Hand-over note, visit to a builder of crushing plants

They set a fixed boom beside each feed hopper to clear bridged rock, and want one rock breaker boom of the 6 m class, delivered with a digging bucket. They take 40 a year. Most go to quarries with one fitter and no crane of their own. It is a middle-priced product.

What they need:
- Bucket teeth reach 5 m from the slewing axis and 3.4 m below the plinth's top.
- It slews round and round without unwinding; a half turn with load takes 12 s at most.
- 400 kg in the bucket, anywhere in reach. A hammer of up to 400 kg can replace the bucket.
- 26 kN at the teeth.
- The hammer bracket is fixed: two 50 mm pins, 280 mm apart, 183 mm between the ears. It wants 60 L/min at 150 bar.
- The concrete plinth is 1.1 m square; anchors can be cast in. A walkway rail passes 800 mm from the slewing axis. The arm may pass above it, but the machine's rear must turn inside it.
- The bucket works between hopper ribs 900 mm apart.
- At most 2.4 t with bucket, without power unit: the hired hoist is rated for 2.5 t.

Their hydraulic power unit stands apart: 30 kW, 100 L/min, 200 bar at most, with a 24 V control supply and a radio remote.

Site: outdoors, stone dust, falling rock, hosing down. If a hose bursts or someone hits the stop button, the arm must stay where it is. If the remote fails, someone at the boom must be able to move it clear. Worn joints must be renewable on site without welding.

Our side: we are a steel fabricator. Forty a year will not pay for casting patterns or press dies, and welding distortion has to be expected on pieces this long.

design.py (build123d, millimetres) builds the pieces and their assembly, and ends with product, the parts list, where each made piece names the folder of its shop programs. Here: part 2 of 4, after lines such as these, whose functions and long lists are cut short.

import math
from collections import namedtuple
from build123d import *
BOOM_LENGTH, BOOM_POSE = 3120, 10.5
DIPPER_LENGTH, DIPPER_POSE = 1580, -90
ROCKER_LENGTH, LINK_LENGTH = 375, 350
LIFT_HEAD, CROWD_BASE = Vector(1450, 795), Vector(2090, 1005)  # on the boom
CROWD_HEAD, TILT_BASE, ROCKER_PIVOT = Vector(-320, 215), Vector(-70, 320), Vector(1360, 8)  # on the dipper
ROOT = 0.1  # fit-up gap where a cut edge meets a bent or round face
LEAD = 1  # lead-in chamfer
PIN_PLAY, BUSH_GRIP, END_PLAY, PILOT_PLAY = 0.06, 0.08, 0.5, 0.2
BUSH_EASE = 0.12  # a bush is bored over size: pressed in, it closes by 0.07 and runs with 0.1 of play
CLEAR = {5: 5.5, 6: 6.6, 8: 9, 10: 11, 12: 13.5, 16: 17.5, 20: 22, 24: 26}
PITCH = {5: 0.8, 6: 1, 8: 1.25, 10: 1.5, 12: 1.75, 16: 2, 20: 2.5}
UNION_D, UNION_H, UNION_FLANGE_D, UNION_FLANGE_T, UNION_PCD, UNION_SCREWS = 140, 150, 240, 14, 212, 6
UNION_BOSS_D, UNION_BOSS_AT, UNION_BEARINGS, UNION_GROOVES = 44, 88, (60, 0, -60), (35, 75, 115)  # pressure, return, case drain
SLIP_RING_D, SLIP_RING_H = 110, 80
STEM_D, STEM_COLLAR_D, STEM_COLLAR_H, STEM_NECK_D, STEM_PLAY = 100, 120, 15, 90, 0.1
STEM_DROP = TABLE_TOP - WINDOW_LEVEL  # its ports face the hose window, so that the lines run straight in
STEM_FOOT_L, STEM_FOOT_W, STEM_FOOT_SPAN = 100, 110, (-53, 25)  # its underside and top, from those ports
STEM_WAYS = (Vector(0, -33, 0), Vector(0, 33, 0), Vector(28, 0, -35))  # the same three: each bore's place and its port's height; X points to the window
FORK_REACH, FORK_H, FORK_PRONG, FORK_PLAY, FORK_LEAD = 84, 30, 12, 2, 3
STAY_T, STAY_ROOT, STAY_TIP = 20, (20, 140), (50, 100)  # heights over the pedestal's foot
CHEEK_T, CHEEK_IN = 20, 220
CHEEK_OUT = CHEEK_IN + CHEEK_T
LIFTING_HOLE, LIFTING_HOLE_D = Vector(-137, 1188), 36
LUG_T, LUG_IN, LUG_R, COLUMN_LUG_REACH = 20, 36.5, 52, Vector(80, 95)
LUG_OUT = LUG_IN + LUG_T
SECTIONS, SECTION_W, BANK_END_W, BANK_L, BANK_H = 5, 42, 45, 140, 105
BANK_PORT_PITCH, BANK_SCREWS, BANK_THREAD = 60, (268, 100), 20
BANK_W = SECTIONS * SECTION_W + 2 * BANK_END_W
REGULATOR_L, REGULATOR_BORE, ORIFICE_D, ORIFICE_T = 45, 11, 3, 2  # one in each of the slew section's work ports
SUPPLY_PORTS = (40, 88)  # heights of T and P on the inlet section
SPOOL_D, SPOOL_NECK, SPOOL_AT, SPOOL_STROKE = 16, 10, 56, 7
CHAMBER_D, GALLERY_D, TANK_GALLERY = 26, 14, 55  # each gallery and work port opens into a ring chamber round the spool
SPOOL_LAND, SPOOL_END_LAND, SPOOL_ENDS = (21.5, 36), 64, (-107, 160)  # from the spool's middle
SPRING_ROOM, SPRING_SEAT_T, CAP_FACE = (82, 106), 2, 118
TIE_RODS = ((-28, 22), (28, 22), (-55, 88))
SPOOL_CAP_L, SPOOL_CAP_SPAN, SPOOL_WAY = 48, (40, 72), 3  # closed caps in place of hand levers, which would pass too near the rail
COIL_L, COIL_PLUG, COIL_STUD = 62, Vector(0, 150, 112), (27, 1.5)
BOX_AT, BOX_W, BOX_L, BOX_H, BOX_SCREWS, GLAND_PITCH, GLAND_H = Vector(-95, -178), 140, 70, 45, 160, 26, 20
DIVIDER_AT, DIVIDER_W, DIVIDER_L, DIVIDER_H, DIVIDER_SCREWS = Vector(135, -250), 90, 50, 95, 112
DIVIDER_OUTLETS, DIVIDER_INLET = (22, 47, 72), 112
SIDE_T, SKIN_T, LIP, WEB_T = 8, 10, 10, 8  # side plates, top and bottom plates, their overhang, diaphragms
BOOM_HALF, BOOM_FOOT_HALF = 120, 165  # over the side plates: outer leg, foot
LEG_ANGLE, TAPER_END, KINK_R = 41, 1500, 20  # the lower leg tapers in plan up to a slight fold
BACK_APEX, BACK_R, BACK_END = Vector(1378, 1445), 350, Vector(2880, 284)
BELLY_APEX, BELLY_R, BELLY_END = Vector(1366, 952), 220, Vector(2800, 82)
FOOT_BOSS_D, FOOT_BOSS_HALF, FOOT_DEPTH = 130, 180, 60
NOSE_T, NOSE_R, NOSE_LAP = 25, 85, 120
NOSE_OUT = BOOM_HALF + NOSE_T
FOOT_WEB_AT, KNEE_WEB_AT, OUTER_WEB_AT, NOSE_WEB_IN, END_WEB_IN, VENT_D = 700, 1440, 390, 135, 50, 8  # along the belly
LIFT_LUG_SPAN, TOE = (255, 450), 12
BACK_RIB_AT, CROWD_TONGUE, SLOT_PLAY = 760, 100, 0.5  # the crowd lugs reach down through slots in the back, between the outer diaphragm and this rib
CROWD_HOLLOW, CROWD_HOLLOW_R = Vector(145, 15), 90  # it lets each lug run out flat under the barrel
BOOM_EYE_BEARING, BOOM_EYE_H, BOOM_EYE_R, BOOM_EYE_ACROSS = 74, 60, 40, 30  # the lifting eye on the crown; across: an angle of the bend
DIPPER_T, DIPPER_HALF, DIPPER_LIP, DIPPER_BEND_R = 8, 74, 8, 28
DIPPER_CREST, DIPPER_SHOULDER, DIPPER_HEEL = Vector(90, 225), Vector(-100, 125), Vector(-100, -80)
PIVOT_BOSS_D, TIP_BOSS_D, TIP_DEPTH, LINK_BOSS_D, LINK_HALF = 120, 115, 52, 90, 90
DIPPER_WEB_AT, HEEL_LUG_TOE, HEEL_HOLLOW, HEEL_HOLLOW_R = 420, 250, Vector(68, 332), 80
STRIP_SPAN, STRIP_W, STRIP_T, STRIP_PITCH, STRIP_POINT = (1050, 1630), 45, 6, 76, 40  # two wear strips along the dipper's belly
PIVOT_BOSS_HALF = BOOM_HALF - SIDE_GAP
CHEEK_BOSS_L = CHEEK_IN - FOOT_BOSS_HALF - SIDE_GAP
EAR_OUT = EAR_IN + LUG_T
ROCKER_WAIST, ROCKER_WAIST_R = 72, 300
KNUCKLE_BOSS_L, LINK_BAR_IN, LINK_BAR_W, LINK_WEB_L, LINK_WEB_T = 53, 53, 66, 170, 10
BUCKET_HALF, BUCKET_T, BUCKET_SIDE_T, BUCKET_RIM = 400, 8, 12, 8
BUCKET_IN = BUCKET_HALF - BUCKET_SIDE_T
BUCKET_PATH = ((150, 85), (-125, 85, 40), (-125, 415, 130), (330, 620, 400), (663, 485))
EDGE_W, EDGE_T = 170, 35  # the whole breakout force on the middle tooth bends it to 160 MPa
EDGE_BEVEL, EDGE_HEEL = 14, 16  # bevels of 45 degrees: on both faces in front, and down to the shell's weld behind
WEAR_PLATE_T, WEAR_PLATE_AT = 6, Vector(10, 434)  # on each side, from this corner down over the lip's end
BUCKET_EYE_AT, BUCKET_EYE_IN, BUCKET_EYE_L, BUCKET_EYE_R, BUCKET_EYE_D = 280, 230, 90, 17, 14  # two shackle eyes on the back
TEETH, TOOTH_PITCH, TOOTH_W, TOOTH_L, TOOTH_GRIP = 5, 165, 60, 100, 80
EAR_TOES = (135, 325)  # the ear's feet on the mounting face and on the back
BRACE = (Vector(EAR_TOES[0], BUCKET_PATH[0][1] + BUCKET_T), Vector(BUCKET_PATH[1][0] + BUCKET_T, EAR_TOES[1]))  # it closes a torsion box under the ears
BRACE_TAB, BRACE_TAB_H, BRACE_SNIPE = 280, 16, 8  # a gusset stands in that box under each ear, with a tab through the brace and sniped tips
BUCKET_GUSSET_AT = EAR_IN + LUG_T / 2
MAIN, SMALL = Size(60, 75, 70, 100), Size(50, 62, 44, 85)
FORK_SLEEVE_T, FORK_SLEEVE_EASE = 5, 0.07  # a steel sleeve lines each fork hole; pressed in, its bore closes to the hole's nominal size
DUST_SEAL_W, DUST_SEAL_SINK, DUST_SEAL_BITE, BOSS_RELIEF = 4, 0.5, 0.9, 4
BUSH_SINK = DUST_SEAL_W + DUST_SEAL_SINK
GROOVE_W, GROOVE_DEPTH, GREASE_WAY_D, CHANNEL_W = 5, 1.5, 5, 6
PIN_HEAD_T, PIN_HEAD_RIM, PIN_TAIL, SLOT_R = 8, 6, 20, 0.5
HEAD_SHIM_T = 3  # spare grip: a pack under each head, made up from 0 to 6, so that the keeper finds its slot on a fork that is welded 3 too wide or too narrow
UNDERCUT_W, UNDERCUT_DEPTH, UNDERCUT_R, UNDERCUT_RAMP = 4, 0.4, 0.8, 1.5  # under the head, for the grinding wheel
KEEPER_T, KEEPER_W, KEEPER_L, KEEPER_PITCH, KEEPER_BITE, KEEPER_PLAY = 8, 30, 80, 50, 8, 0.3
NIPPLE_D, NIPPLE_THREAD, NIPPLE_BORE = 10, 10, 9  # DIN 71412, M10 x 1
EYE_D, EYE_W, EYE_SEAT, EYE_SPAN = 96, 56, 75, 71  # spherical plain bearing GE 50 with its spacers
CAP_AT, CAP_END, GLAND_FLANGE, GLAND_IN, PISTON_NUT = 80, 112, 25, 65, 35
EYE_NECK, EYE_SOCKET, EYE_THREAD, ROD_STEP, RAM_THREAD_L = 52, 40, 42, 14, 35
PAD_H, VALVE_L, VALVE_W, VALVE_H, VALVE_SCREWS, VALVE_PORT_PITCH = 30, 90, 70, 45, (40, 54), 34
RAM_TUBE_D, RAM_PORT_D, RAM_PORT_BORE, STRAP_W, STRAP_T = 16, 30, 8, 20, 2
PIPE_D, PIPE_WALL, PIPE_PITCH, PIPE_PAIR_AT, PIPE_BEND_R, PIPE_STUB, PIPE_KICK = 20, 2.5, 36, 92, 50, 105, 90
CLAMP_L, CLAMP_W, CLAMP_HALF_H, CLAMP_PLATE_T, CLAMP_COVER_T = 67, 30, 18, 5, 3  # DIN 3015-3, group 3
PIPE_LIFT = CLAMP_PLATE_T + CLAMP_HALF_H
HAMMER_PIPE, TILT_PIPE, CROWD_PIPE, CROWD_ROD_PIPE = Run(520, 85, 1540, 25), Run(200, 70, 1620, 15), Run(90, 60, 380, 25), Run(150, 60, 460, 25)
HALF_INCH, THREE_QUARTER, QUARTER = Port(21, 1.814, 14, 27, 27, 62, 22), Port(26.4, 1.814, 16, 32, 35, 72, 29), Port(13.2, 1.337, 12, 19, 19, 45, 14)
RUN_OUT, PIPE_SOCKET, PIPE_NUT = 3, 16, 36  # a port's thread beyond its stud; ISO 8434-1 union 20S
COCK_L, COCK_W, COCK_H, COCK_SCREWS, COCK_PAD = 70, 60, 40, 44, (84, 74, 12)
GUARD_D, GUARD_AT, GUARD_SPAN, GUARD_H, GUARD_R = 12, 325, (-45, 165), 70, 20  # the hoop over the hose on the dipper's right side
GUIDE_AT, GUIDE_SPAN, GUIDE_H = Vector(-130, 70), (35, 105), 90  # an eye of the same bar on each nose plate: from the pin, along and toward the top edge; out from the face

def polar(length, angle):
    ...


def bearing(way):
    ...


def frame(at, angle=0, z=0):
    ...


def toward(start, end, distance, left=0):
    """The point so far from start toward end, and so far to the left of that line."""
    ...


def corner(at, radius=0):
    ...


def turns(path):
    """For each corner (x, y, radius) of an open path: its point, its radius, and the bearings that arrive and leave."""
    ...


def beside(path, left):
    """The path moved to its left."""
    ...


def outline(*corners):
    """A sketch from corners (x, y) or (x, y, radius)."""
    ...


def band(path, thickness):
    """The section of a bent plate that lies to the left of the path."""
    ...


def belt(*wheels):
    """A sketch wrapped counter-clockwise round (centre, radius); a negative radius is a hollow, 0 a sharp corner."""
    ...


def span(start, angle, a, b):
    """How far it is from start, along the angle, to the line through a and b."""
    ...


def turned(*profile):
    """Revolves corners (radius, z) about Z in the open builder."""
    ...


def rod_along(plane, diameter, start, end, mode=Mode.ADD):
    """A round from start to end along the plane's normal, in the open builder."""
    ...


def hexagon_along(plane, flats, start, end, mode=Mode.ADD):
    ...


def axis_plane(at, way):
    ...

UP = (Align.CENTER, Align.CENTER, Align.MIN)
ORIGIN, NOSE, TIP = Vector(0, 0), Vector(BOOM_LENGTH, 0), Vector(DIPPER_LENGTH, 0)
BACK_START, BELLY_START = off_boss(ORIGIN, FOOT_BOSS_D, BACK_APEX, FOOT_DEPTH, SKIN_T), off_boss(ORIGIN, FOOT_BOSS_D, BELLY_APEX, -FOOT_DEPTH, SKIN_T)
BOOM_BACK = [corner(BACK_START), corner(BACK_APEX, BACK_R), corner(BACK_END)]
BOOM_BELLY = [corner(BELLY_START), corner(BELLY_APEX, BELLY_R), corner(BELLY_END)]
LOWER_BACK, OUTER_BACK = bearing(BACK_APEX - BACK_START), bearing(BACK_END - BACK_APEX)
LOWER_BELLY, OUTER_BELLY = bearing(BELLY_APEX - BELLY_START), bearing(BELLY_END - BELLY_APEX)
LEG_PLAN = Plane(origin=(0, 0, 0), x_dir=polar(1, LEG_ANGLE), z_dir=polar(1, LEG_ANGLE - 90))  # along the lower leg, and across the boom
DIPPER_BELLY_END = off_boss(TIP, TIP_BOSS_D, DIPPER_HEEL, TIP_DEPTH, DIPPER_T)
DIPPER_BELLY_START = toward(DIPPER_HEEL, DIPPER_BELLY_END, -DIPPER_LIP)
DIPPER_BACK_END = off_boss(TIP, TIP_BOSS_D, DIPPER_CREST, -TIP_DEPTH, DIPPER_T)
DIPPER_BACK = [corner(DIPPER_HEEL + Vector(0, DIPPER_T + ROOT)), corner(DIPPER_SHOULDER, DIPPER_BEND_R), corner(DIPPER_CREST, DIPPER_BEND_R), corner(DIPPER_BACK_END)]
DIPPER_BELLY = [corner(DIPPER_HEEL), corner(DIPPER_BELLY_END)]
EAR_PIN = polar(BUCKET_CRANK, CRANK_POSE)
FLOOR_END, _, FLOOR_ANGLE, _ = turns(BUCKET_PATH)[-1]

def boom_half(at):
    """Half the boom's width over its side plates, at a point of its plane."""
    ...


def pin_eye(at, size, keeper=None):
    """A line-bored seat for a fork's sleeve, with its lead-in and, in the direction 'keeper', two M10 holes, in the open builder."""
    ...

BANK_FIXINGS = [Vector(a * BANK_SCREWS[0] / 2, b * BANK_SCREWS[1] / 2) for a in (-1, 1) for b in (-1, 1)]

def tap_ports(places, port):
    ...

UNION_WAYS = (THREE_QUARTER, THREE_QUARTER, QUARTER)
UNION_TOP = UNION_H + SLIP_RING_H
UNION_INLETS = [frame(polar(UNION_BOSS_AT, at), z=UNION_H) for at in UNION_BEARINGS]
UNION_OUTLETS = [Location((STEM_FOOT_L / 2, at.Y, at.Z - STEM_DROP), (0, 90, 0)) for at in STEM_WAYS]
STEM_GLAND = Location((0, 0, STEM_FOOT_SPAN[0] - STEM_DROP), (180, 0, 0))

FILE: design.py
def make_union_housing():
    """It turns with the column. Each port opens into a groove round the stem; the slip ring's cover is on top."""
    bore, cover = STEM_D / 2, SLIP_RING_D / 2
    with BuildPart() as housing:
        turned((bore, 0), (UNION_FLANGE_D / 2, 0), (UNION_FLANGE_D / 2, UNION_FLANGE_T), (UNION_D / 2, UNION_FLANGE_T), (UNION_D / 2, UNION_H), (cover + 3, UNION_H),
               (cover + 3, UNION_TOP, 8), (0, UNION_TOP), (0, UNION_TOP - 3), (cover, UNION_TOP - 3), (cover, UNION_H), (bore, UNION_H))
        hexagon_along(Plane.XY, 24, UNION_TOP, UNION_TOP + GLAND_H)
        rod_along(Plane.XY, 12.5, UNION_TOP - 3, UNION_TOP + GLAND_H, Mode.SUBTRACT)
        for inlet in UNION_INLETS:
            rod_along(Plane(inlet), UNION_BOSS_D, -UNION_H, 0)
        for inlet, at, height, port in zip(UNION_INLETS, UNION_BEARINGS, UNION_GROOVES, UNION_WAYS):
            tap_ports([inlet], port)
            rod_along(Plane(inlet), port.hose / 2 + 1, height - UNION_H - 10, 0, Mode.SUBTRACT)
            rod_along(axis_plane((0, 0, height), polar(1, at)), port.hose / 2, 0, UNION_BOSS_AT, Mode.SUBTRACT)
            rod_along(Plane.XY, STEM_D + 14, height - 9, height + 9, Mode.SUBTRACT)
        with PolarLocations(UNION_PCD / 2, UNION_SCREWS, 180 / UNION_SCREWS):
            Hole(CLEAR[10] / 2)
    return housing.part


def make_union_stem():
    """It stands still, its fork astride the stay, and passes through the turntable's bore with its foot."""
    shank, neck, below, above, rings = (STEM_D - STEM_PLAY) / 2, STEM_NECK_D / 2, STEM_COLLAR_D / 2, SLIP_RING_D / 2 - 1, SLIP_RING_D / 4
    low, high = (z - STEM_DROP for z in STEM_FOOT_SPAN)
    with BuildPart() as stem:
        with Locations((-FORK_REACH, 0, -STEM_DROP)), GridLocations(0, STAY_T + FORK_PLAY + FORK_PRONG, 1, 2):
            Box(FORK_REACH / 2, FORK_PRONG, FORK_H, align=(Align.MIN, Align.CENTER, Align.CENTER))
        chamfer(stem.edges().filter_by(Axis.X).group_by(Axis.Z)[0], FORK_LEAD)
        with BuildSketch(Plane.XY.offset(low)):
            RectangleRounded(STEM_FOOT_L, STEM_FOOT_W, 5)
        extrude(amount=high - low)
        turned((0, high), (neck, high), (neck, -STEM_COLLAR_H), (below, -STEM_COLLAR_H), (below, -STEM_PLAY), (shank, -STEM_PLAY), (shank, UNION_H + STEM_PLAY),
               (above, UNION_H + STEM_PLAY), (above, UNION_H + 6), (rings, UNION_H + 6), (rings, UNION_TOP - 10), (0, UNION_TOP - 10))
        for outlet, at, height, port in zip(UNION_OUTLETS, STEM_WAYS, UNION_GROOVES, UNION_WAYS):
            bore = Vector(at.X, at.Y)
            tap_ports([outlet], port)
            rod_along(Plane(outlet), port.hose / 2, at.X - STEM_FOOT_L / 2, 0, Mode.SUBTRACT)
            rod_along(axis_plane(bore, (0, 0, 1)), port.hose / 2 + 1, at.Z - STEM_DROP - 10, height + 10, Mode.SUBTRACT)
            rod_along(axis_plane(bore + Vector(0, 0, height), bore), port.hose / 2, 0, STEM_D, Mode.SUBTRACT)
        hexagon_along(Plane(STEM_GLAND), 24, 0, GLAND_H)
        rod_along(Plane.XY, 12.5, low - GLAND_H, UNION_TOP, Mode.SUBTRACT)
    return stem.part


# ---------------------------------------------------------------- boom
def boom_side(side):
    """A side plate: its profile, folded once so that the foot spreads; side is 1 on the right."""
    plan = [(-FOOT_BOSS_D, side * boom_half(polar(-FOOT_BOSS_D, LEG_ANGLE))), (TAPER_END, side * BOOM_HALF, KINK_R), (BOOM_LENGTH, side * BOOM_HALF)]
    with BuildPart() as plate:
        extrude(boom_side_profile(), BOOM_FOOT_HALF + LIP, both=True)
        extrude(LEG_PLAN * band(plan, -side * SIDE_T), BOOM_LENGTH, both=True, mode=Mode.INTERSECT)
    return plate.part


def boom_side_profile():
    with BuildSketch() as profile:
        add(outline(*beside(BOOM_BELLY, SKIN_T + ROOT), *beside(BOOM_BACK, -SKIN_T - ROOT)[::-1]))
        Circle(FOOT_BOSS_D / 2 + 1.5 * ROOT, mode=Mode.SUBTRACT)
    return profile.sketch


def make_right_boom_side():
    return boom_side(1)


def make_left_boom_side():
    return boom_side(-1)


def boom_skin(path, thickness):
    plan = [(0, BOOM_FOOT_HALF + LIP), (TAPER_END, BOOM_HALF + LIP), (BOOM_LENGTH, BOOM_HALF + LIP)]
    with BuildPart() as plate:
        extrude(band(path, thickness), BOOM_FOOT_HALF + LIP, both=True)
        extrude(LEG_PLAN * outline(*[(s, -w) for s, w in plan], *plan[::-1]), BOOM_LENGTH, both=True, mode=Mode.INTERSECT)
    return plate.part


def make_boom_back():
    with BuildPart() as plate:
        add(boom_skin(BOOM_BACK, -SKIN_T))
        with Locations(frame(BACK_END, OUTER_BACK)), Locations(*[(along, 0, across) for along, across in LUG_SLOTS]):
            Box(LUG_SLOT_L, 4 * SKIN_T, LUG_SLOT_W, mode=Mode.SUBTRACT)
    return plate.part


def make_boom_belly():
    return boom_skin(BOOM_BELLY, SKIN_T)


Web = namedtuple("Web", "foot angle height half")  # it stands square on the belly plate


def web(belly, distance, back, skin, half):
    foot, angle = toward(*belly, distance, skin), bearing(belly[1] - belly[0])
    ceiling = [toward(*back, d, -skin) for d in (0, 1)]
    height = math.floor(10 * min(span(foot + polar(d, angle), angle + 90, *ceiling) for d in (0, WEB_T))) / 10
    return Web(foot, angle, height, math.floor(10 * half(foot + polar(height, angle + 90) + polar(WEB_T, angle))) / 10)


LOWER_LEG, OUTER_LEG = ((BELLY_START, BELLY_APEX), (BACK_START, BACK_APEX)), ((BELLY_APEX, BELLY_END), (BACK_APEX, BACK_END))
FOOT_WEB, KNEE_WEB, OUTER_WEB, NOSE_WEB, END_WEB = (web(belly, at, back, SKIN_T, lambda p: boom_half(p) - SIDE_T) for (belly, back), at in (
    (LOWER_LEG, FOOT_WEB_AT), (LOWER_LEG, KNEE_WEB_AT), (OUTER_LEG, OUTER_WEB_AT), *[(OUTER_LEG, (BELLY_END - BELLY_APEX).length - inset) for inset in (NOSE_WEB_IN, END_WEB_IN)]))
BACK_RIB = web(OUTER_LEG[0], BACK_RIB_AT, OUTER_LEG[1], SKIN_T, lambda p: BOOM_HALF - SIDE_T)
DIPPER_WEB = web((DIPPER_HEEL, DIPPER_BELLY_END), DIPPER_WEB_AT, (DIPPER_CREST, DIPPER_BACK_END), DIPPER_T, lambda p: DIPPER_HALF - DIPPER_T)


def diaphragm(size, closes=False):
    """X runs up from the belly plate. Corners are sniped for the long seams, unless it closes the box."""
    with BuildPart() as plate:
        with BuildSketch() as sketch:
            with Locations((size.height / 2, 0)):
                Rectangle(size.height, 2 * size.half)
                if closes:
                    Circle(VENT_D / 2, mode=Mode.SUBTRACT)
                else:
                    chamfer(sketch.vertices(), TOE)
                    Circle(min(size.half, size.height / 2) / 2, mode=Mode.SUBTRACT)
        extrude(amount=WEB_T)
    return plate.part


def make_foot_diaphragm():
    return diaphragm(FOOT_WEB)


def make_knee_diaphragm():
    return diaphragm(KNEE_WEB)


def make_outer_diaphragm():
    return diaphragm(OUTER_WEB)


def make_nose_diaphragm():
    return diaphragm(NOSE_WEB)


def make_boom_end_plate():
    return diaphragm(END_WEB, closes=True)


def make_back_rib():
    """As deep as the box. With the outer diaphragm it takes the crowd lugs' couple straight into both side plates."""
    return diaphragm(BACK_RIB)


def boss_profile(diameter, size, low, high, seats):
    """Corners (radius, z) of a boss: each seat takes a bush against a shoulder, and a dust seal."""
    out, seat, clear, deep = diameter / 2, size.seat / 2, size.pin / 2 + BOSS_RELIEF / 2, size.bush + BUSH_SINK
    top = [(out, high - LEAD), (out - LEAD, high), (seat + LEAD / 2, high), (seat, high - LEAD / 2), (seat, high - deep), (clear, high - deep)]
    bottom = [(r, low + high - z) for r, z in top[::-1]] if seats == 2 else [(clear, low), (out - LEAD, low), (out, low + LEAD)]
    return top + bottom


FOOT_BOSS = (FOOT_BOSS_D, MAIN, -FOOT_BOSS_HALF, FOOT_BOSS_HALF, 2)
PIVOT_BOSS = (PIVOT_BOSS_D, MAIN, -PIVOT_BOSS_HALF, PIVOT_BOSS_HALF, 2)
TIP_BOSS = (TIP_BOSS_D, SMALL, -LINK_HALF, LINK_HALF, 2)
LINK_BOSS = (LINK_BOSS_D, SMALL, -LINK_HALF, LINK_HALF, 2)
KNUCKLE_BOSS = (LINK_BOSS_D, SMALL, LINK_HALF - KNUCKLE_BOSS_L, LINK_HALF, 1)


def boss(sizes):
    with BuildPart() as part:
        turned(*boss_profile(*sizes))
    return part.part


def make_foot_boss():
    return boss(FOOT_BOSS)


def make_pivot_boss():
    return boss(PIVOT_BOSS)


def make_tip_boss():
    return boss(TIP_BOSS)


def make_link_boss():
    return boss(LINK_BOSS)


def make_knuckle_boss():
    return boss(KNUCKLE_BOSS)


NOSE_KEEPER = 180 + (OUTER_BACK + OUTER_BELLY) / 2
NOSE_ROOT = toward(BACK_END, BACK_APEX, 0, SKIN_T + ROOT) - NOSE
NOSE_UP = bearing(NOSE_ROOT) - math.degrees(math.acos(NOSE_R / NOSE_ROOT.length))  # square to the nose plate's top edge


def make_nose_plate():
    """It laps the side plate and fills the depth between the back's and the belly's overhangs."""
    inset = SKIN_T + ROOT
    upper = [toward(BACK_END, BACK_APEX, at, inset) for at in (0, NOSE_LAP)]
    lower = [toward(BELLY_END, BELLY_APEX, at, -inset) for at in (NOSE_LAP, 0)]
    with BuildPart() as plate:
        extrude(belt(*[(c, 0) for c in upper + lower], (NOSE, NOSE_R)), NOSE_T)
        pin_eye(NOSE, MAIN, NOSE_KEEPER)
    return plate.part


LIFT_HEAD_KEEPER = 150


def make_lift_lug():
    rear, front = (toward(BELLY_APEX, end, length) for end, length in zip((BELLY_START, BELLY_END), LIFT_LUG_SPAN))
    with BuildPart() as lug:
        with BuildSketch():
            add(belt((rear, 0), (rear + polar(TOE, LOWER_BELLY - 90), 0), (LIFT_HEAD, LUG_R + 6), (front + polar(TOE, OUTER_BELLY - 90), 0), (front, 0), (BELLY_APEX, 0)))
            add(outline(*beside(BOOM_BELLY, -ROOT), corner(BACK_END), corner(BACK_APEX), corner(BACK_START)), mode=Mode.SUBTRACT)
        extrude(amount=LUG_T)
        pin_eye(LIFT_HEAD, SMALL, LIFT_HEAD_KEEPER)
    return lug.part


def under_back(size, face):
    """How far ahead of the crowd cylinder's base pin a face of a diaphragm meets the back plate."""
    foot = size.foot + polar(face, size.angle)
    return span(CROWD_BASE + polar(CROWD_LUG_H + SKIN_T, OUTER_BACK - 90), OUTER_BACK, foot, foot + polar(1, size.angle + 90))


CROWD_LUG_H = span(CROWD_BASE, OUTER_BACK - 90, BACK_APEX, BACK_END)
CROWD_LUG_SPAN = under_back(OUTER_WEB, WEB_T), under_back(BACK_RIB, 0)
LUG_SLOT_L, LUG_SLOT_W = CROWD_LUG_SPAN[1] - CROWD_LUG_SPAN[0] + 4 * SLOT_PLAY, LUG_T + 2 * SLOT_PLAY
# From the back plate's end. The land between the slots sets the fork's width, so their play lies outside.
LUG_SLOTS = [((CROWD_BASE - BACK_END).dot(polar(1, OUTER_BACK)) + sum(CROWD_LUG_SPAN) / 2, side * (LUG_IN - ROOT + LUG_SLOT_W / 2)) for side in (1, -1)]


def make_crowd_lug():
    """The pin is its origin, and X runs along the boom's back. Both ends of its tongue are welded while the box is open, and the back plate is welded round it."""
    rear, front = (Vector(end, -CROWD_LUG_H - SKIN_T) for end in CROWD_LUG_SPAN)
    up, down = Vector(0, SKIN_T + TOE), polar(CROWD_TONGUE, OUTER_BELLY - OUTER_BACK - 90)
    foot = [rear + up, rear, rear + down, front + down, front, front + up]
    with BuildPart() as lug:
        extrude(belt(*[(c, 0) for c in foot], (CROWD_HOLLOW, -CROWD_HOLLOW_R), (ORIGIN, LUG_R)), LUG_T)
        pin_eye(ORIGIN, SMALL, -90)
    return lug.part


CROWN = Vector(*beside(BOOM_BACK, -BACK_R)[1][:2])  # the centre of the back's bend


def make_lifting_eye():
    """It stands between the pipes, over the boom's centre of gravity. The bend's centre is its origin."""
    eye = Vector(BACK_R + BOOM_EYE_H, 0)
    before, after = (polar(BACK_R + TOE, side * BOOM_EYE_ACROSS / 2) for side in (-1, 1))
    with BuildPart() as lug:
        with BuildSketch():
            add(belt((ORIGIN, 0), (before, 0), (eye, BOOM_EYE_R), (after, 0)))
            Circle(BACK_R + ROOT, mode=Mode.SUBTRACT)
            with Locations(eye):
                Circle(LIFTING_HOLE_D / 2, mode=Mode.SUBTRACT)
        extrude(amount=LUG_T)
    return lug.part


# ---------------------------------------------------------------- dipper
def make_dipper_side():
    back = beside(DIPPER_BACK, -DIPPER_T - ROOT)
    belly = beside(DIPPER_BELLY, DIPPER_T + ROOT)
    with BuildPart() as plate:
        with BuildSketch():
            add(outline((back[0][0], belly[0][1]), belly[1], *back[:0:-1]))
            for at, diameter in ((ORIGIN, PIVOT_BOSS_D), (ROCKER_PIVOT, LINK_BOSS_D), (TIP, TIP_BOSS_D)):
                with Locations(at):
                    Circle(diameter / 2 + ROOT, mode=Mode.SUBTRACT)
        extrude(amount=DIPPER_T)
    return plate.part


def make_dipper_back():
    with BuildPart() as plate:
        extrude(band(DIPPER_BACK, -DIPPER_T), DIPPER_HALF + DIPPER_LIP, both=True)
    return plate.part


def make_dipper_belly():
    with BuildPart() as plate:
        Box((DIPPER_BELLY_END - DIPPER_BELLY_START).length, 2 * (DIPPER_HALF + DIPPER_LIP), DIPPER_T, align=(Align.MIN, Align.CENTER, Align.MIN))
        with Locations((DIPPER_LENGTH - 50, 0)):
            Hole(VENT_D / 2)  # vents and drains the box
    return plate.part


def make_wear_strip():
    """Its ends are pointed, so that no weld runs square across the belly."""
    (start, end), half = STRIP_SPAN, STRIP_W / 2
    with BuildPart() as strip:
        extrude(outline((start, 0, STRIP_T), (start + STRIP_POINT, -half), (end - STRIP_POINT, -half), (end, 0, STRIP_T), (end - STRIP_POINT, half), (start + STRIP_POINT, half)), STRIP_T)
    return strip.part


def make_dipper_diaphragm():
    return diaphragm(DIPPER_WEB)


CROWD_HEAD_KEEPER, TILT_BASE_KEEPER = 0, -100


def make_heel_lug():
    front, rear = toward(DIPPER_CREST, DIPPER_BACK_END, HEEL_LUG_TOE), DIPPER_HEEL + Vector(-ROOT, DIPPER_T + ROOT)
    with BuildPart() as lug:
        with BuildSketch():
            add(belt((front, 0), (front + Vector(0, TOE), 0), (HEEL_HOLLOW, -HEEL_HOLLOW_R), (TILT_BASE, LUG_R), (CROWD_HEAD, LUG_R), (rear - Vector(TOE, 0), 0), (rear, 0)))
            add(outline(*beside(DIPPER_BACK, ROOT)), mode=Mode.SUBTRACT)
        extrude(amount=LUG_T)
        pin_eye(CROWD_HEAD, SMALL, CROWD_HEAD_KEEPER)
        pin_eye(TILT_BASE, SMALL, TILT_BASE_KEEPER)
    return lug.part


def make_valve_pad():
    with BuildPart() as pad:
        with BuildSketch():
            RectangleRounded(*COCK_PAD[:2], 8)
        extrude(amount=COCK_PAD[2])
        with GridLocations(0, COCK_SCREWS, 1, 2):
            Hole(8 / 2)
    return pad.part


GUARD_PATH = [(GUARD_SPAN[0], 0), (GUARD_SPAN[0], GUARD_H, GUARD_R), (GUARD_SPAN[1], GUARD_H, GUARD_R), (GUARD_SPAN[1], 0)]


def bent(path, diameter, wall=0):
    """Round bar or tube along corners (x, y) or (x, y, radius)."""
    start, _, heading, _ = turns(path)[0]
    with BuildPart() as part:
        with BuildLine() as line:
            FilletPolyline(*[c[:2] for c in path], radius=[c[2] for c in path[1:-1]])
        with BuildSketch(axis_plane(start, polar(1, heading))):
            Circle(diameter / 2)
            if wall:
                Circle(diameter / 2 - wall, mode=Mode.SUBTRACT)
        sweep(path=line.wire())
    return part.part


def make_hose_guard():
    return bent(GUARD_PATH, GUARD_D)


GUIDE_PATH = [(0, 0), (GUIDE_SPAN[1], 0, GUARD_R), (GUIDE_SPAN[1], GUIDE_H, GUARD_R), (GUIDE_SPAN[0], GUIDE_H, GUARD_R), (GUIDE_SPAN[0], GUARD_D)]


def make_hose_guide():
    """Its eye holds two hoses outboard of the nose pin, and so out of the sweep of the dipper's heel and of the crowd pin."""
    return bent(GUIDE_PATH, GUARD_D)


# ---------------------------------------------------------------- linkage and bucket
def make_rocker():
    end, hollow = Vector(ROCKER_LENGTH, 0), ROCKER_WAIST / 2 + ROCKER_WAIST_R
    with BuildPart() as rocker:
        extrude(belt((ORIGIN, LUG_R), (end / 2 - Vector(0, hollow), -ROCKER_WAIST_R), (end, LUG_R), (end / 2 + Vector(0, hollow), -ROCKER_WAIST_R)), LUG_T)
        pin_eye(ORIGIN, SMALL, 0)
        pin_eye(end, SMALL, 180)
    return rocker.part


def make_link_bar():
    with BuildPart() as bar:
        with BuildSketch():
            Rectangle(LINK_LENGTH, LINK_BAR_W, align=(Align.MIN, Align.CENTER))
            with Locations((0, 0), (LINK_LENGTH, 0)):
                Circle(LINK_BOSS_D / 2 + ROOT, mode=Mode.SUBTRACT)
        extrude(amount=LUG_T)
    return bar.part


def make_link_web():
    with BuildPart() as plate:
        Box(LINK_WEB_L, 2 * LINK_BAR_IN, LINK_WEB_T, align=UP)
    return plate.part


def make_bucket_shell():
    with BuildPart() as shell:
        extrude(band(BUCKET_PATH, -BUCKET_T), BUCKET_IN, both=True)
    return shell.part


def make_bucket_brace():
    with BuildPart() as brace:
        Box((BRACE[0] - BRACE[1]).length - ROOT, 2 * BUCKET_IN, BUCKET_T, align=UP)
        with GridLocations(0, 2 * BUCKET_GUSSET_AT, 1, 2):
            Box(BRACE_TAB + 2 * SLOT_PLAY, BUCKET_T + 2 * SLOT_PLAY, BUCKET_T, align=UP, mode=Mode.SUBTRACT)
    return brace.part


def make_bucket_gusset():
    """It spreads an ear's load over the three walls of the torsion box: it is welded to the shell first, and by its tab to the brace from inside the bucket."""
    face, back = BRACE
    heel, middle = Vector(back.X, face.Y), (face + back) / 2
    tab = [toward(middle, face, side * BRACE_TAB / 2, rise) for side, rise in ((1, 0), (1, BRACE_TAB_H), (-1, BRACE_TAB_H), (-1, 0))]
    edge = [heel, toward(face, heel, BRACE_SNIPE), toward(face, back, BRACE_SNIPE), *tab, toward(back, face, BRACE_SNIPE), toward(back, heel, BRACE_SNIPE)]
    with BuildPart() as gusset:
        with BuildSketch():
            add(outline(*map(corner, edge)))
            add(outline(*beside(BUCKET_PATH, -BUCKET_T - ROOT)), mode=Mode.INTERSECT)
        extrude(amount=BUCKET_T)
    return gusset.part


def make_bucket_side():
    rim = beside(BUCKET_PATH, BUCKET_RIM)
    lip = FLOOR_END + polar(EDGE_W, FLOOR_ANGLE)
    with BuildPart() as side:
        extrude(outline(corner(Vector(*rim[0][:2]) + Vector(BUCKET_RIM, 0)), *rim[1:-1], corner(lip + polar(BUCKET_RIM, FLOOR_ANGLE + 90)),
                        corner(lip + polar(2 * EDGE_T, FLOOR_ANGLE - 90), 20)), BUCKET_SIDE_T, dir=(0, 0, 1))
    return side.part


def make_side_wear_plate():
    """It covers the side's heel, and doubles the corner in which the lip ends."""
    lip, (shoulder, heel) = FLOOR_END + polar(EDGE_W - TOE, FLOOR_ANGLE), (Vector(*c[:2]) for c in BUCKET_PATH[2:4])
    top = WEAR_PLATE_AT + polar(span(WEAR_PLATE_AT, 90, shoulder, heel), 90)
    with BuildPart() as plate:
        extrude(outline(corner(WEAR_PLATE_AT, TOE), corner(lip + polar(EDGE_T + TOE, FLOOR_ANGLE - 90), TOE), corner(lip, TOE), BUCKET_PATH[3], corner(top, TOE)), WEAR_PLATE_T, dir=(0, 0, 1))
    return plate.part


def make_bucket_eye():
    eye, foot = Vector(0, BUCKET_EYE_R), [Vector(side * BUCKET_EYE_L / 2, rise) for side, rise in ((-1, BUCKET_T), (-1, 0), (1, 0), (1, BUCKET_T))]
    with BuildPart() as lug:
        extrude(belt(*[(c, 0) for c in foot], (eye, BUCKET_EYE_R)), BUCKET_T)
        with Locations(eye):
            Hole(BUCKET_EYE_D / 2)
    return lug.part


EDGE_NOSE = ((-EDGE_BEVEL, 0), (0, EDGE_BEVEL), (0, EDGE_T - EDGE_BEVEL), (-EDGE_BEVEL, EDGE_T))


def make_cutting_edge():
    """X runs from the shell's end to the edge; z = 0 is the bucket's outside."""
    with BuildPart() as edge:
        extrude(Plane.XZ * outline((0, 0), *[(EDGE_W + x, z) for x, z in EDGE_NOSE], (EDGE_HEEL, EDGE_T), (0, EDGE_T - EDGE_HEEL)), BUCKET_IN, both=True)
    return edge.part


def make_tooth():
    """A forged weld-on tooth that straddles the edge; the edge's front is x = 0."""
    with BuildPart() as tooth:
        with BuildSketch(Plane.XZ):
            add(outline((-TOOTH_GRIP, -10), (0, -16), (TOOTH_L, -3), (TOOTH_L, 1), (-10, EDGE_T + 20, 40), (-TOOTH_GRIP, EDGE_T + 10)))
            add(outline((-TOOTH_GRIP, 0), (ROOT, 0), (ROOT, EDGE_T + ROOT), (-TOOTH_GRIP, EDGE_T + ROOT)), mode=Mode.SUBTRACT)
        extrude(amount=TOOTH_W / 2, both=True)
    return tooth.part


EAR_KEEPERS = (100, 20)  # at the dipper's pin, at the link's pin


def make_bucket_ear():
    face, back = Vector(EAR_TOES[0], BUCKET_PATH[0][1]), Vector(BUCKET_PATH[1][0], EAR_TOES[1])
    with BuildPart() as ear:
        with BuildSketch():
            add(belt((ORIGIN, LUG_R + 3), (face - Vector(0, TOE), 0), (face, 0), (back, 0), (back - Vector(TOE, 0), 0), (EAR_PIN, LUG_R)))
            add(outline(*beside(BUCKET_PATH, ROOT)), mode=Mode.SUBTRACT)
        extrude(amount=LUG_T)
        pin_eye(ORIGIN, SMALL, EAR_KEEPERS[0])
        pin_eye(EAR_PIN, SMALL, EAR_KEEPERS[1])
    return ear.part


# ---------------------------------------------------------------- pins, keepers, bushes
Pin = namedtuple("Pin", "size half outlets channel", defaults=[0])  # half: to the lug's outer face; outlets: where grease comes out; channel: how far it is led on, inward

MAIN_GROOVE, SMALL_GROOVE = (BUSH_SINK + size.bush / 2 for size in (MAIN, SMALL))  # from a boss's face to its bush's groove
FOOT_OUTLET = 15  # as deep as the drill goes
FOOT_PIN = Pin(MAIN, CHEEK_OUT, (FOOT_BOSS_HALF - FOOT_OUTLET, FOOT_OUTLET - FOOT_BOSS_HALF), MAIN_GROOVE - FOOT_OUTLET)
NOSE_PIN = Pin(MAIN, NOSE_OUT, (PIVOT_BOSS_HALF - MAIN_GROOVE, MAIN_GROOVE - PIVOT_BOSS_HALF))
LINK_PIN = Pin(SMALL, EAR_OUT, (LINK_HALF - SMALL_GROOVE, SMALL_GROOVE - LINK_HALF))
CYLINDER_PIN = Pin(SMALL, LUG_OUT, (0,))


def pin_ends(pin):
    return pin.half + PIN_TAIL, -pin.half - HEAD_SHIM_T - END_PLAY - PIN_HEAD_T


def pin_profile(pin):
    r, (tail, head) = (pin.size.pin - PIN_PLAY) / 2, pin_ends(pin)
    rim, neck = pin.size.pin / 2 + PIN_HEAD_RIM, head + PIN_HEAD_T
    undercut = [(r, neck + UNDERCUT_W), (r - UNDERCUT_DEPTH, neck + UNDERCUT_W - UNDERCUT_RAMP), (r - UNDERCUT_DEPTH, neck, UNDERCUT_R)]
    return [(0, tail), (r - 2 * LEAD, tail), (r, tail - 4 * LEAD), *undercut, (rim, neck), (rim, head + LEAD), (rim - LEAD, head), (0, head)]


def pivot_pin(pin):
    """Headed on the left; the keeper's slot faces +X. Each grease way runs in from a nipple."""
    with BuildPart() as part:
        turned(*pin_profile(pin))
        with BuildSketch(Plane.XZ), Locations((pin.size.pin / 2 - KEEPER_BITE - KEEPER_PLAY, pin.half + KEEPER_T / 2)):
            RectangleRounded(KEEPER_W, KEEPER_T + 2 * KEEPER_PLAY, SLOT_R, align=(Align.MIN, Align.CENTER))
        extrude(amount=pin.size.pin, both=True, mode=Mode.SUBTRACT)
        for end, outlet in zip(pin_ends(pin), pin.outlets):
            inward = axis_plane((0, 0, end), (0, 0, outlet - end))
            rod_along(inward, NIPPLE_D, 0, NIPPLE_THREAD, Mode.SUBTRACT)
            rod_along(inward, NIPPLE_BORE, 0, abs(outlet - end) + GREASE_WAY_D, Mode.SUBTRACT)
            rod_along(axis_plane((0, 0, outlet), (1, 0, 0)), GREASE_WAY_D, 0, pin.size.pin, Mode.SUBTRACT)
            if pin.channel:
                with BuildSketch(Plane.YZ.offset(pin.size.pin / 2 - GROOVE_DEPTH)), Locations((0, outlet - math.copysign(pin.channel / 2, outlet))):
                    SlotCenterToCenter(pin.channel, CHANNEL_W, rotation=90)
                extrude(amount=GROOVE_DEPTH, mode=Mode.SUBTRACT)
    return part.part


def make_foot_pin():
    return pivot_pin(FOOT_PIN)


def make_nose_pin():
    return pivot_pin(NOSE_PIN)


def make_link_pin():
    return pivot_pin(LINK_PIN)


def make_cylinder_pin():
    return pivot_pin(CYLINDER_PIN)


def make_keeper():
    with BuildPart() as keeper:
        with BuildSketch():
            RectangleRounded(KEEPER_W, KEEPER_L, 5)
            with GridLocations(0, KEEPER_PITCH, 1, 2):
                Circle(CLEAR[10] / 2, mode=Mode.SUBTRACT)
        extrude(amount=KEEPER_T)
    return keeper.part


def bush_profile(size):
    bore, out, groove = (size.pin + BUSH_EASE) / 2, (size.seat + BUSH_GRIP) / 2, ((size.bush - GROOVE_W) / 2, (size.bush + GROOVE_W) / 2)
    return [(bore, 0), (out, 0), (out, size.bush - 2 * LEAD), (out - LEAD / 2, size.bush), (bore + LEAD, size.bush), (bore, size.bush - LEAD),
            (bore, groove[1]), (bore + GROOVE_DEPTH, groove[1]), (bore + GROOVE_DEPTH, groove[0]), (bore, groove[0])]


def bush(size):
    with BuildPart() as part:
        turned(*bush_profile(size))
    return part.part


def make_main_bush():
    return bush(MAIN)


def make_small_bush():
    return bush(SMALL)


def fork_sleeve(size, length):
    """z = 0 is the fork's inner face."""
    bore, out = (size.pin + FORK_SLEEVE_EASE) / 2, size.pin / 2 + FORK_SLEEVE_T + BUSH_GRIP / 2
    with BuildPart() as part:
        turned((bore + LEAD, 0), (out - LEAD / 2, 0), (out, 2 * LEAD), (out, length), (bore + LEAD, length), (bore, length - LEAD), (bore, LEAD))
    return part.part


def make_foot_sleeve():
    return fork_sleeve(MAIN, CHEEK_T + CHEEK_BOSS_L)


def make_nose_sleeve():
    return fork_sleeve(MAIN, NOSE_T)


def make_lug_sleeve():
    return fork_sleeve(SMALL, LUG_T)


def washer(bore, outside, thickness):
    with BuildPart() as ring:
        Cylinder(outside / 2, thickness, align=UP)
        Hole(bore / 2)
    return ring.part


def dust_seal(size):
    """Its lip is drawn free, smaller than the pin."""
    lip, out = size.pin / 2 - DUST_SEAL_BITE, (size.seat + BUSH_GRIP) / 2
    with BuildPart() as seal:
        turned((lip + 2, 0), (out, 0), (out, DUST_SEAL_W), (out - 1.5, DUST_SEAL_W), (out - 1.5, 3), (lip + 3.5, 3), (lip + 3, DUST_SEAL_W), (lip, DUST_SEAL_W), (lip, 2))
    return seal.part


# ---------------------------------------------------------------- cylinders (bought): X along the axis, Z along the pins
ALONG = Plane.YZ


def gland_face(ram):
    return ram.closed - ram.stub


def piston_span(ram):
    """From the rod's pin: the rod's tail, and the piston's two faces."""
    tail = CAP_END - ram.closed
    return tail, tail + PISTON_NUT, gland_face(ram) - GLAND_FLANGE - GLAND_IN - ram.stroke - ram.closed


def valve_seat(ram):
    """The load valve's pad on the barrel: X along it, Z outward."""
    return Rot(ram.clock - 90, 0, 0) * Pos(ram.valve_at, 0, ram.tube / 2 + PAD_H)


def valve_place(ram):
    return valve_seat(ram) * Rot(0, 0, ram.turn)


def ram_eye(neck):
    Cylinder(EYE_D / 2, EYE_W)
    with Locations((neck / 2, 0, 0)):
        Box(abs(neck), EYE_D * 0.65, EYE_W - 4)


VALVE_FIXINGS = [(a * VALVE_SCREWS[0] / 2 + 12, b * VALVE_SCREWS[1] / 2) for a in (-1, 1) for b in (-1, 1)]


def barrel(ram):
    end, seat = gland_face(ram) - GLAND_FLANGE, Plane(valve_seat(ram))
    with BuildPart() as part:
        rod_along(ALONG, ram.tube, CAP_AT, end)
        chamfer(part.edges().filter_by(GeomType.CIRCLE).sort_by(Axis.X)[0], 10)
        ram_eye(CAP_AT)
        with Locations(seat):
            Box(VALVE_L, VALVE_W, PAD_H + ram.tube / 5, align=(Align.CENTER, Align.CENTER, Align.MAX))
        ports = [x - ram.valve_at for x in (CAP_END + 12, end - GLAND_IN - 4)]
        bosses, tube = [seat.shift_origin(seat.origin + Vector(x, 0, 0)) for x in ports], axis_plane(seat.origin - seat.z_dir * RAM_TUBE_D * 0.7, (1, 0, 0))
        for port in bosses:  # port bosses, joined to the valve's pad by steel tube
            rod_along(port, RAM_PORT_D, -PAD_H - ram.tube / 5, 0)
        rod_along(tube, RAM_TUBE_D, *ports)
        for at in ram.straps:
            rod_along(ALONG, ram.tube + 2 * STRAP_T, at - STRAP_W / 2, at + STRAP_W / 2)
            with Locations(seat), Locations((at - ram.valve_at, 0)):
                Box(STRAP_W, RAM_PORT_D, PAD_H + ram.tube / 5, align=(Align.CENTER, Align.CENTER, Align.MAX))
        rod_along(ALONG, ram.bore, CAP_END, end, Mode.SUBTRACT)
        for port, x in zip(bosses, ports):
            rod_along(port, RAM_PORT_BORE + 2, -PAD_H - ram.tube / 2, -4, Mode.SUBTRACT)
            rod_along(tube, RAM_PORT_BORE, *sorted((x, math.copysign(VALVE_L / 6, x))), Mode.SUBTRACT)
            rod_along(seat.shift_origin(seat.origin + Vector(math.copysign(VALVE_L / 6, x), 0, 0)), RAM_PORT_BORE + 2, -RAM_TUBE_D - 2, 0, Mode.SUBTRACT)
        rod_along(Plane.XY, EYE_SEAT, -EYE_W, EYE_W, Mode.SUBTRACT)
        with Locations(valve_place(ram)), Locations(*VALVE_FIXINGS):
            Hole(8 / 2, 13)
    return part.part


def gland_grooves(ram):
    """Outside diameter, start and end of the rod seal and of the wiper."""
    face = gland_face(ram)
    return (ram.rod + 15, face - 40, face - 30), (ram.rod + 9, face - 7, face)


def gland(ram):
    face = gland_face(ram)
    with BuildPart() as part:
        rod_along(ALONG, ram.tube + 12, face - GLAND_FLANGE, face)
        chamfer(part.edges().filter_by(GeomType.CIRCLE), 3)
        rod_along(ALONG, ram.bore, face - GLAND_FLANGE - GLAND_IN, face - GLAND_FLANGE)
        rod_along(ALONG, ram.rod + 0.15, 0, face, Mode.SUBTRACT)
        for groove in gland_grooves(ram):
            rod_along(ALONG, *groove, Mode.SUBTRACT)
    return part.part


def ram_ring(bore, outside, start, end):
    with BuildPart() as ring:
        rod_along(ALONG, outside, start, end)
        rod_along(ALONG, bore, start, end, Mode.SUBTRACT)
    return ring.part


def rod(ram):
    tail, _, shoulder = piston_span(ram)
    with BuildPart() as part:
        rod_along(ALONG, ram.rod, shoulder, -EYE_NECK - EYE_SOCKET)
        rod_along(ALONG, EYE_THREAD, shoulder, RAM_THREAD_L - EYE_NECK - EYE_SOCKET)
        rod_along(ALONG, ram.rod - ROD_STEP, tail, shoulder)
    return part.part


def rod_eye():
    with BuildPart() as eye:
        ram_eye(-EYE_NECK)
        rod_along(ALONG, EYE_D * 0.7, -EYE_NECK - EYE_SOCKET, -EYE_NECK)
        rod_along(ALONG, EYE_THREAD, -EYE_NECK - EYE_SOCKET, -EYE_NECK, Mode.SUBTRACT)
        hexagon_along(ALONG, 11, 0, EYE_D / 2 + 3)  # its own grease nipple
        rod_along(ALONG, 6.5, 0, EYE_D / 2 + 10)
        rod_along(Plane.XY, EYE_SEAT, -EYE_W, EYE_W, Mode.SUBTRACT)
    return eye.part


def piston_grooves(ram):
    """Start and end of the seal and of the two guide rings."""
    _, rear, front = piston_span(ram)
    middle = (rear + front) / 2
    return (middle - 7, middle + 7), (rear + 8, rear + 22), (front - 22, front - 8)


def piston(ram):
    tail, rear, front = piston_span(ram)
    with BuildPart() as part:
        rod_along(ALONG, ram.bore - 1, rear, front)
        hexagon_along(ALONG, ram.rod + 5, tail + 4, rear)  # its locking nut
        rod_along(ALONG, ram.rod - ROD_STEP, tail, front, Mode.SUBTRACT)
        for groove in piston_grooves(ram):
            add(ram_ring(ram.bore - 10, ram.bore, *groove), mode=Mode.SUBTRACT)
    return part.part


def make_eye_bearing():
    bore, seat = SMALL.pin / 2, EYE_SEAT / 2
    half = [(bore + 5, EYE_SPAN / 2), (bore + 5, 17.5), (seat, 17.5)]
    with BuildPart() as part:
        turned((bore, -EYE_SPAN / 2), *[(r, -z) for r, z in half], *half[::-1], (bore, EYE_SPAN / 2))
    return part.part


def valve_ports():
    return [Location((-VALVE_L / 2, side * VALVE_PORT_PITCH / 2, VALVE_H / 2), (0, -90, 0)) for side in (-1, 1)]


def make_load_valve():
    with BuildPart() as valve:
        Box(VALVE_L, VALVE_W, VALVE_H, align=UP)
        chamfer(valve.edges().filter_by(Axis.Z), 2)
        for side in (-1, 1):  # the two over-centre cartridges
            cartridge = axis_plane((VALVE_L / 2, side * VALVE_PORT_PITCH / 2, VALVE_H / 2), (1, 0, 0))
            hexagon_along(cartridge, 24, 0, 12)
            rod_along(cartridge, 16, 12, 30)
        with Locations(*VALVE_FIXINGS):
            Hole(CLEAR[8] / 2)
        tap_ports(valve_ports(), HALF_INCH)
    return valve.part


# ---------------------------------------------------------------- valves, pipes and fittings
SECTION_AT = [(k - (SECTIONS - 1) / 2) * SECTION_W for k in range(SECTIONS)]  # from the left: hammer, tool, dipper, boom, slew
BANK_PORTS = [Pos(x, side * BANK_PORT_PITCH / 2, BANK_H) for x in SECTION_AT for side in (-1, 1)]
INLET_PORTS = [Location(((BANK_W - BANK_END_W) / 2, BANK_L / 2, z), (-90, 0, 0)) for z in SUPPLY_PORTS]
HAMMER_RETURN = BANK_PORTS[1]
COIL_SEAT = Location((0, CAP_FACE, SPOOL_AT), (-90, 0, 0))
SPOOL = axis_plane((0, 0, SPOOL_AT), (0, 1, 0))
BANK_TAPS = [([Location(at, (180, 0, 0)) for at in BANK_FIXINGS], 10, PITCH[10], BANK_THREAD), ([Pos(x, 0, 0) * COIL_SEAT for x in SECTION_AT], *COIL_STUD, CAP_FACE - SPRING_ROOM[1])]


def make_valve_bank():
    inlet, (cap_foot, cap_top) = INLET_PORTS[0].position.X, SPOOL_CAP_SPAN
    with BuildPart() as bank:
        Box(BANK_W, BANK_L - 6, BANK_H - 3, align=UP)
        with Locations(*[(x, 0) for x in SECTION_AT]):
            Box(SECTION_W - 2, BANK_L, BANK_H, align=UP)
            with Locations((0, -(BANK_L + SPOOL_CAP_L) / 2, cap_foot)):
                Box(SECTION_W - 8, SPOOL_CAP_L, cap_top - cap_foot, align=UP)  # closed caps over the spools' ends
            with Locations((0, 0, SPOOL_AT)):
                Box(SECTION_W - 6, CAP_FACE, SECTION_W - 6, align=(Align.CENTER, Align.MIN, Align.CENTER))  # spring caps
        with GridLocations(BANK_W - BANK_END_W, 0, 2, 1):
            Box(BANK_END_W, BANK_L, BANK_H + 8, align=UP)  # inlet section and end plate
        for y, z in TIE_RODS:
            hexagon_along(axis_plane((0, y, z), (1, 0, 0)), 17, -BANK_W / 2 - 9, BANK_W / 2 + 9)
        relief = axis_plane((inlet, -BANK_L / 2, 70), (0, -1, 0))
        hexagon_along(relief, 30, 0, 16)
        rod_along(relief, 22, 16, 50)
        for places, diameter, _, depth in BANK_TAPS:
            for place in places:
                rod_along(Plane(place), diameter, -depth, 0, Mode.SUBTRACT)
        tap_ports(BANK_PORTS, HALF_INCH)
        tap_ports(INLET_PORTS, THREE_QUARTER)
        for x in SECTION_AT:
            bore = SPOOL.shift_origin((x, 0, SPOOL_AT))
            rod_along(bore, SPOOL_D, SPOOL_ENDS[0] - SPOOL_STROKE - 1, CAP_FACE, Mode.SUBTRACT)
            rod_along(bore, CHAMBER_D, *SPRING_ROOM, Mode.SUBTRACT)
            for y in (-TANK_GALLERY, 0, TANK_GALLERY):
                rod_along(bore, CHAMBER_D, y - GALLERY_D / 2, y + GALLERY_D / 2, Mode.SUBTRACT)
        for port in BANK_PORTS:
            floor = port.position - Vector(0, 0, HALF_INCH.stud)
            if port is HAMMER_RETURN:  # it passes no spool: it is drilled straight into the tank gallery
                to_tank = Vector(floor.X, TANK_GALLERY, SPOOL_AT) - floor
                rod_along(axis_plane(floor, to_tank), GALLERY_D, 0, to_tank.length, Mode.SUBTRACT)
            else:
                rod_along(SPOOL.shift_origin((floor.X, 0, SPOOL_AT)), CHAMBER_D, floor.Y - GALLERY_D / 2, floor.Y + GALLERY_D / 2, Mode.SUBTRACT)
                rod_along(Plane(port), GALLERY_D - 1, SPOOL_AT - BANK_H, 0, Mode.SUBTRACT)
        # Pressure runs between the two returns and ends at the last section; the returns are linked in the end plate.
        for y, end in ((-TANK_GALLERY, -inlet), (0, SECTION_AT[0]), (TANK_GALLERY, -inlet)):
            rod_along(axis_plane((0, y, SPOOL_AT), (1, 0, 0)), GALLERY_D - 1, end, inlet, Mode.SUBTRACT)
        rod_along(SPOOL.shift_origin((-inlet, 0, SPOOL_AT)), GALLERY_D + 2, -TANK_GALLERY - 8, TANK_GALLERY + 8, Mode.SUBTRACT)
        for y, z in zip((TANK_GALLERY, 0), SUPPLY_PORTS):
            rod_along(axis_plane((inlet, 0, z), (0, 1, 0)), GALLERY_D, y, BANK_L / 2, Mode.SUBTRACT)
            rod_along(axis_plane((inlet, y, 0), (0, 0, 1)), GALLERY_D + 2, min(z, SPOOL_AT) - 8, max(z, SPOOL_AT) + 8, Mode.SUBTRACT)
    return bank.part


def make_valve_spool():
    """Centred, it shuts off the pressure and vents both work ports, so that the load valves close. Shifted either way, it feeds one port and drains the other."""
    (rear, front), (near, far) = SPOOL_ENDS, SPOOL_LAND
    with BuildPart() as spool:
        rod_along(SPOOL, SPOOL_NECK, rear, front)
        for land in ((rear, -SPOOL_END_LAND), (-far, -near), (near, far), (SPOOL_END_LAND, SPRING_ROOM[0]), (SPRING_ROOM[1], front)):  # the last is the coils' armature
            rod_along(SPOOL, SPOOL_D - 0.02, *land)
        rod_along(SPOOL, SPOOL_WAY, rear, front, Mode.SUBTRACT)  # lets the oil pass between its two closed ends
    return spool.part


def make_centring_spring():
    """Each of its two seats lies on a shoulder of the spool and on one of the cap, so it is squeezed whichever way the spool goes; drawn as one with them"""
    start, end = SPRING_ROOM
    with BuildPart() as spring:
        rod_along(SPOOL, CHAMBER_D - 1, start, end)
        rod_along(SPOOL, SPOOL_D + 4, start + SPRING_SEAT_T, end - SPRING_SEAT_T, Mode.SUBTRACT)
        rod_along(SPOOL, SPOOL_NECK + 1, start, end, Mode.SUBTRACT)
    return spring.part


def make_valve_coil():
    """Two windings on one core tube: one pushes the spool's armature, the other pulls it."""
    with BuildPart() as coil:
        with Locations((0, CAP_FACE + COIL_L / 2, SPOOL_AT)), GridLocations(0, COIL_L / 2 + 1, 1, 2):
            Box(SECTION_W - 6, COIL_L / 2 - 1, 62)
        fillet(coil.edges().filter_by(Axis.Y), 6)
        rod_along(SPOOL, COIL_STUD[0], SPRING_ROOM[1], CAP_FACE + COIL_L)  # the core tube
        rod_along(SPOOL, SPOOL_D, SPRING_ROOM[1], SPOOL_ENDS[1] + SPOOL_STROKE + 1, Mode.SUBTRACT)
        with Locations((0, COIL_PLUG.Y, 87)):
            Box(22, 22, 15, align=UP)  # its keyed plug
        rod_along(axis_plane((0, COIL_PLUG.Y, 0), (0, 0, 1)), 13, 100, COIL_PLUG.Z)
    return coil.part


GLAND_AT = [(k - (SECTIONS - 1) / 2) * GLAND_PITCH for k in range(SECTIONS)]
BOX_INLET = Location((30, BOX_L / 2, BOX_H / 2), (-90, 0, 0))
GREASE_PORTS = [Location((x, DIVIDER_L / 2 + 16, z), (-90, 0, 0)) for z in DIVIDER_OUTLETS for x in (-25, 25)]
TOP_OUTLET = Pos(-25, 0, DIVIDER_H + 16)


def make_junction_box():
    with BuildPart() as box:
        Box(BOX_W, BOX_L, BOX_H, align=UP)
        fillet(box.edges().filter_by(Axis.Z), 6)
        Box(BOX_SCREWS + 16, 20, 4, align=UP)
        with Locations((0, 0, 3)):
            Box(BOX_W - 6, BOX_L - 6, BOX_H - 6, align=UP, mode=Mode.SUBTRACT)
            Box(BOX_W - 30, 24, 22, align=UP)  # terminal strip
        for x in GLAND_AT:
            hexagon_along(axis_plane((x, 0, BOX_H), (0, 0, 1)), 17, 0, GLAND_H)
            rod_along(axis_plane((x, 0, BOX_H), (0, 0, 1)), 6.5, -3, GLAND_H, Mode.SUBTRACT)
        hexagon_along(Plane(BOX_INLET), 24, 0, GLAND_H)
        rod_along(Plane(BOX_INLET), 12.5, -3, GLAND_H, Mode.SUBTRACT)
        with GridLocations(BOX_SCREWS, 0, 2, 1):
            Hole(CLEAR[6] / 2)
    return box.part


def make_grease_divider():
    with BuildPart() as divider:
        Box(DIVIDER_SCREWS + 18, DIVIDER_L, 4, align=UP)
        Box(DIVIDER_W - 4, DIVIDER_L - 4, DIVIDER_H, align=UP)
        for z in DIVIDER_OUTLETS:
            with Locations((0, 0, z)):
                Box(DIVIDER_W, DIVIDER_L, 22)
        for port in GREASE_PORTS:
            hexagon_along(Plane(port), 14, -DIVIDER_L - 24, 0)  # one of those in front is an outlet, the rest are plugs
        hexagon_along(Plane(TOP_OUTLET), 14, -16, 0)
        rod_along(Plane.XY, 18, DIVIDER_H, DIVIDER_INLET)  # the inlet takes a nipple for the grease gun
        rod_along(Plane.XY, NIPPLE_D, DIVIDER_INLET - NIPPLE_THREAD, DIVIDER_INLET, Mode.SUBTRACT)
        with GridLocations(DIVIDER_SCREWS, 0, 2, 1):
            Hole(CLEAR[6] / 2)
    return divider.part


def make_indicator_cap():
    with BuildPart() as cap:
        rod_along(axis_plane((DIVIDER_W / 2, 0, DIVIDER_OUTLETS[1]), (1, 0, 0)), 40, 0, 3)
        rod_along(axis_plane((DIVIDER_W / 2, 0, DIVIDER_OUTLETS[1]), (1, 0, 0)), 34, 3, 5)
    return cap.part


def pipe_path(run):
    """The centre line: a stub that stands off the boom's back, up the lower leg, over the bend, down the outer leg."""
    start, end = toward(BACK_START, BACK_APEX, run.start, PIPE_LIFT), toward(BACK_APEX, BACK_END, run.end, PIPE_LIFT)
    return [corner(start + polar(PIPE_STUB, LOWER_BACK + run.stub)), corner(start, PIPE_BEND_R), beside(BOOM_BACK, PIPE_LIFT)[1],
            corner(end, PIPE_BEND_R), corner(end + polar(PIPE_KICK, OUTER_BACK + run.kick))]


def pipe(run):
    return bent(pipe_path(run), PIPE_D, PIPE_WALL)


def make_hammer_pipe():
    return pipe(HAMMER_PIPE)


def make_tilt_pipe():
    return pipe(TILT_PIPE)


def make_crowd_pipe():
    return pipe(CROWD_PIPE)


def make_crowd_rod_pipe():
    return pipe(CROWD_ROD_PIPE)


def make_clamp_plate():
    with BuildPart() as plate:
        Box(CLAMP_W, CLAMP_L, CLAMP_PLATE_T, align=UP)
        Cylinder(6.5, CLAMP_PLATE_T + 12, align=UP)  # its weld nut
        Hole(8 / 2)
    return plate.part


def make_clamp_half():
    """z = 0 is the pipes' centre."""
    with BuildPart() as half:
        with Locations((0, 0, 0.3)):
            Box(CLAMP_W, CLAMP_L, CLAMP_HALF_H - 0.3, align=UP)
        with GridLocations(0, PIPE_PITCH, 1, 2):
            Cylinder(PIPE_D / 2, CLAMP_W, rotation=(0, 90, 0), mode=Mode.SUBTRACT)
        Hole(6.6)
    return half.part


def make_clamp_plug():
    """It fills the bore of a twin clamp that holds one pipe."""
    with BuildPart() as plug:
        Cylinder(PIPE_D / 2, CLAMP_W, rotation=(0, 90, 0))
    return plug.part


def make_clamp_cover():
    with BuildPart() as cover:
        Box(CLAMP_W, CLAMP_L, CLAMP_COVER_T, align=UP)
        Hole(CLEAR[8] / 2)
    return cover.part


def hose_end(port, on_pipe=False):
    """A crimped ferrule and swivel nut along +Z, on a stud with a captive seal (ISO 1179-2) or on a cutting-ring union; drawn as one"""
    with BuildPart() as end:
        hexagon_along(Plane.XY, PIPE_NUT if on_pipe else port.flats, -PIPE_SOCKET * on_pipe, 18)
        rod_along(Plane.XY, port.hose - 4, 18, 24)
        rod_along(Plane.XY, port.ferrule, 24, port.length)
        if on_pipe:
            rod_along(Plane.XY, PIPE_D, -PIPE_SOCKET, 0, Mode.SUBTRACT)
        else:
            rod_along(Plane.XY, port.thread, -port.stud, 0)
        Hole(port.hose / 4)
    return end.part


REGULATOR_PORT = Pos(0, 0, REGULATOR_L)
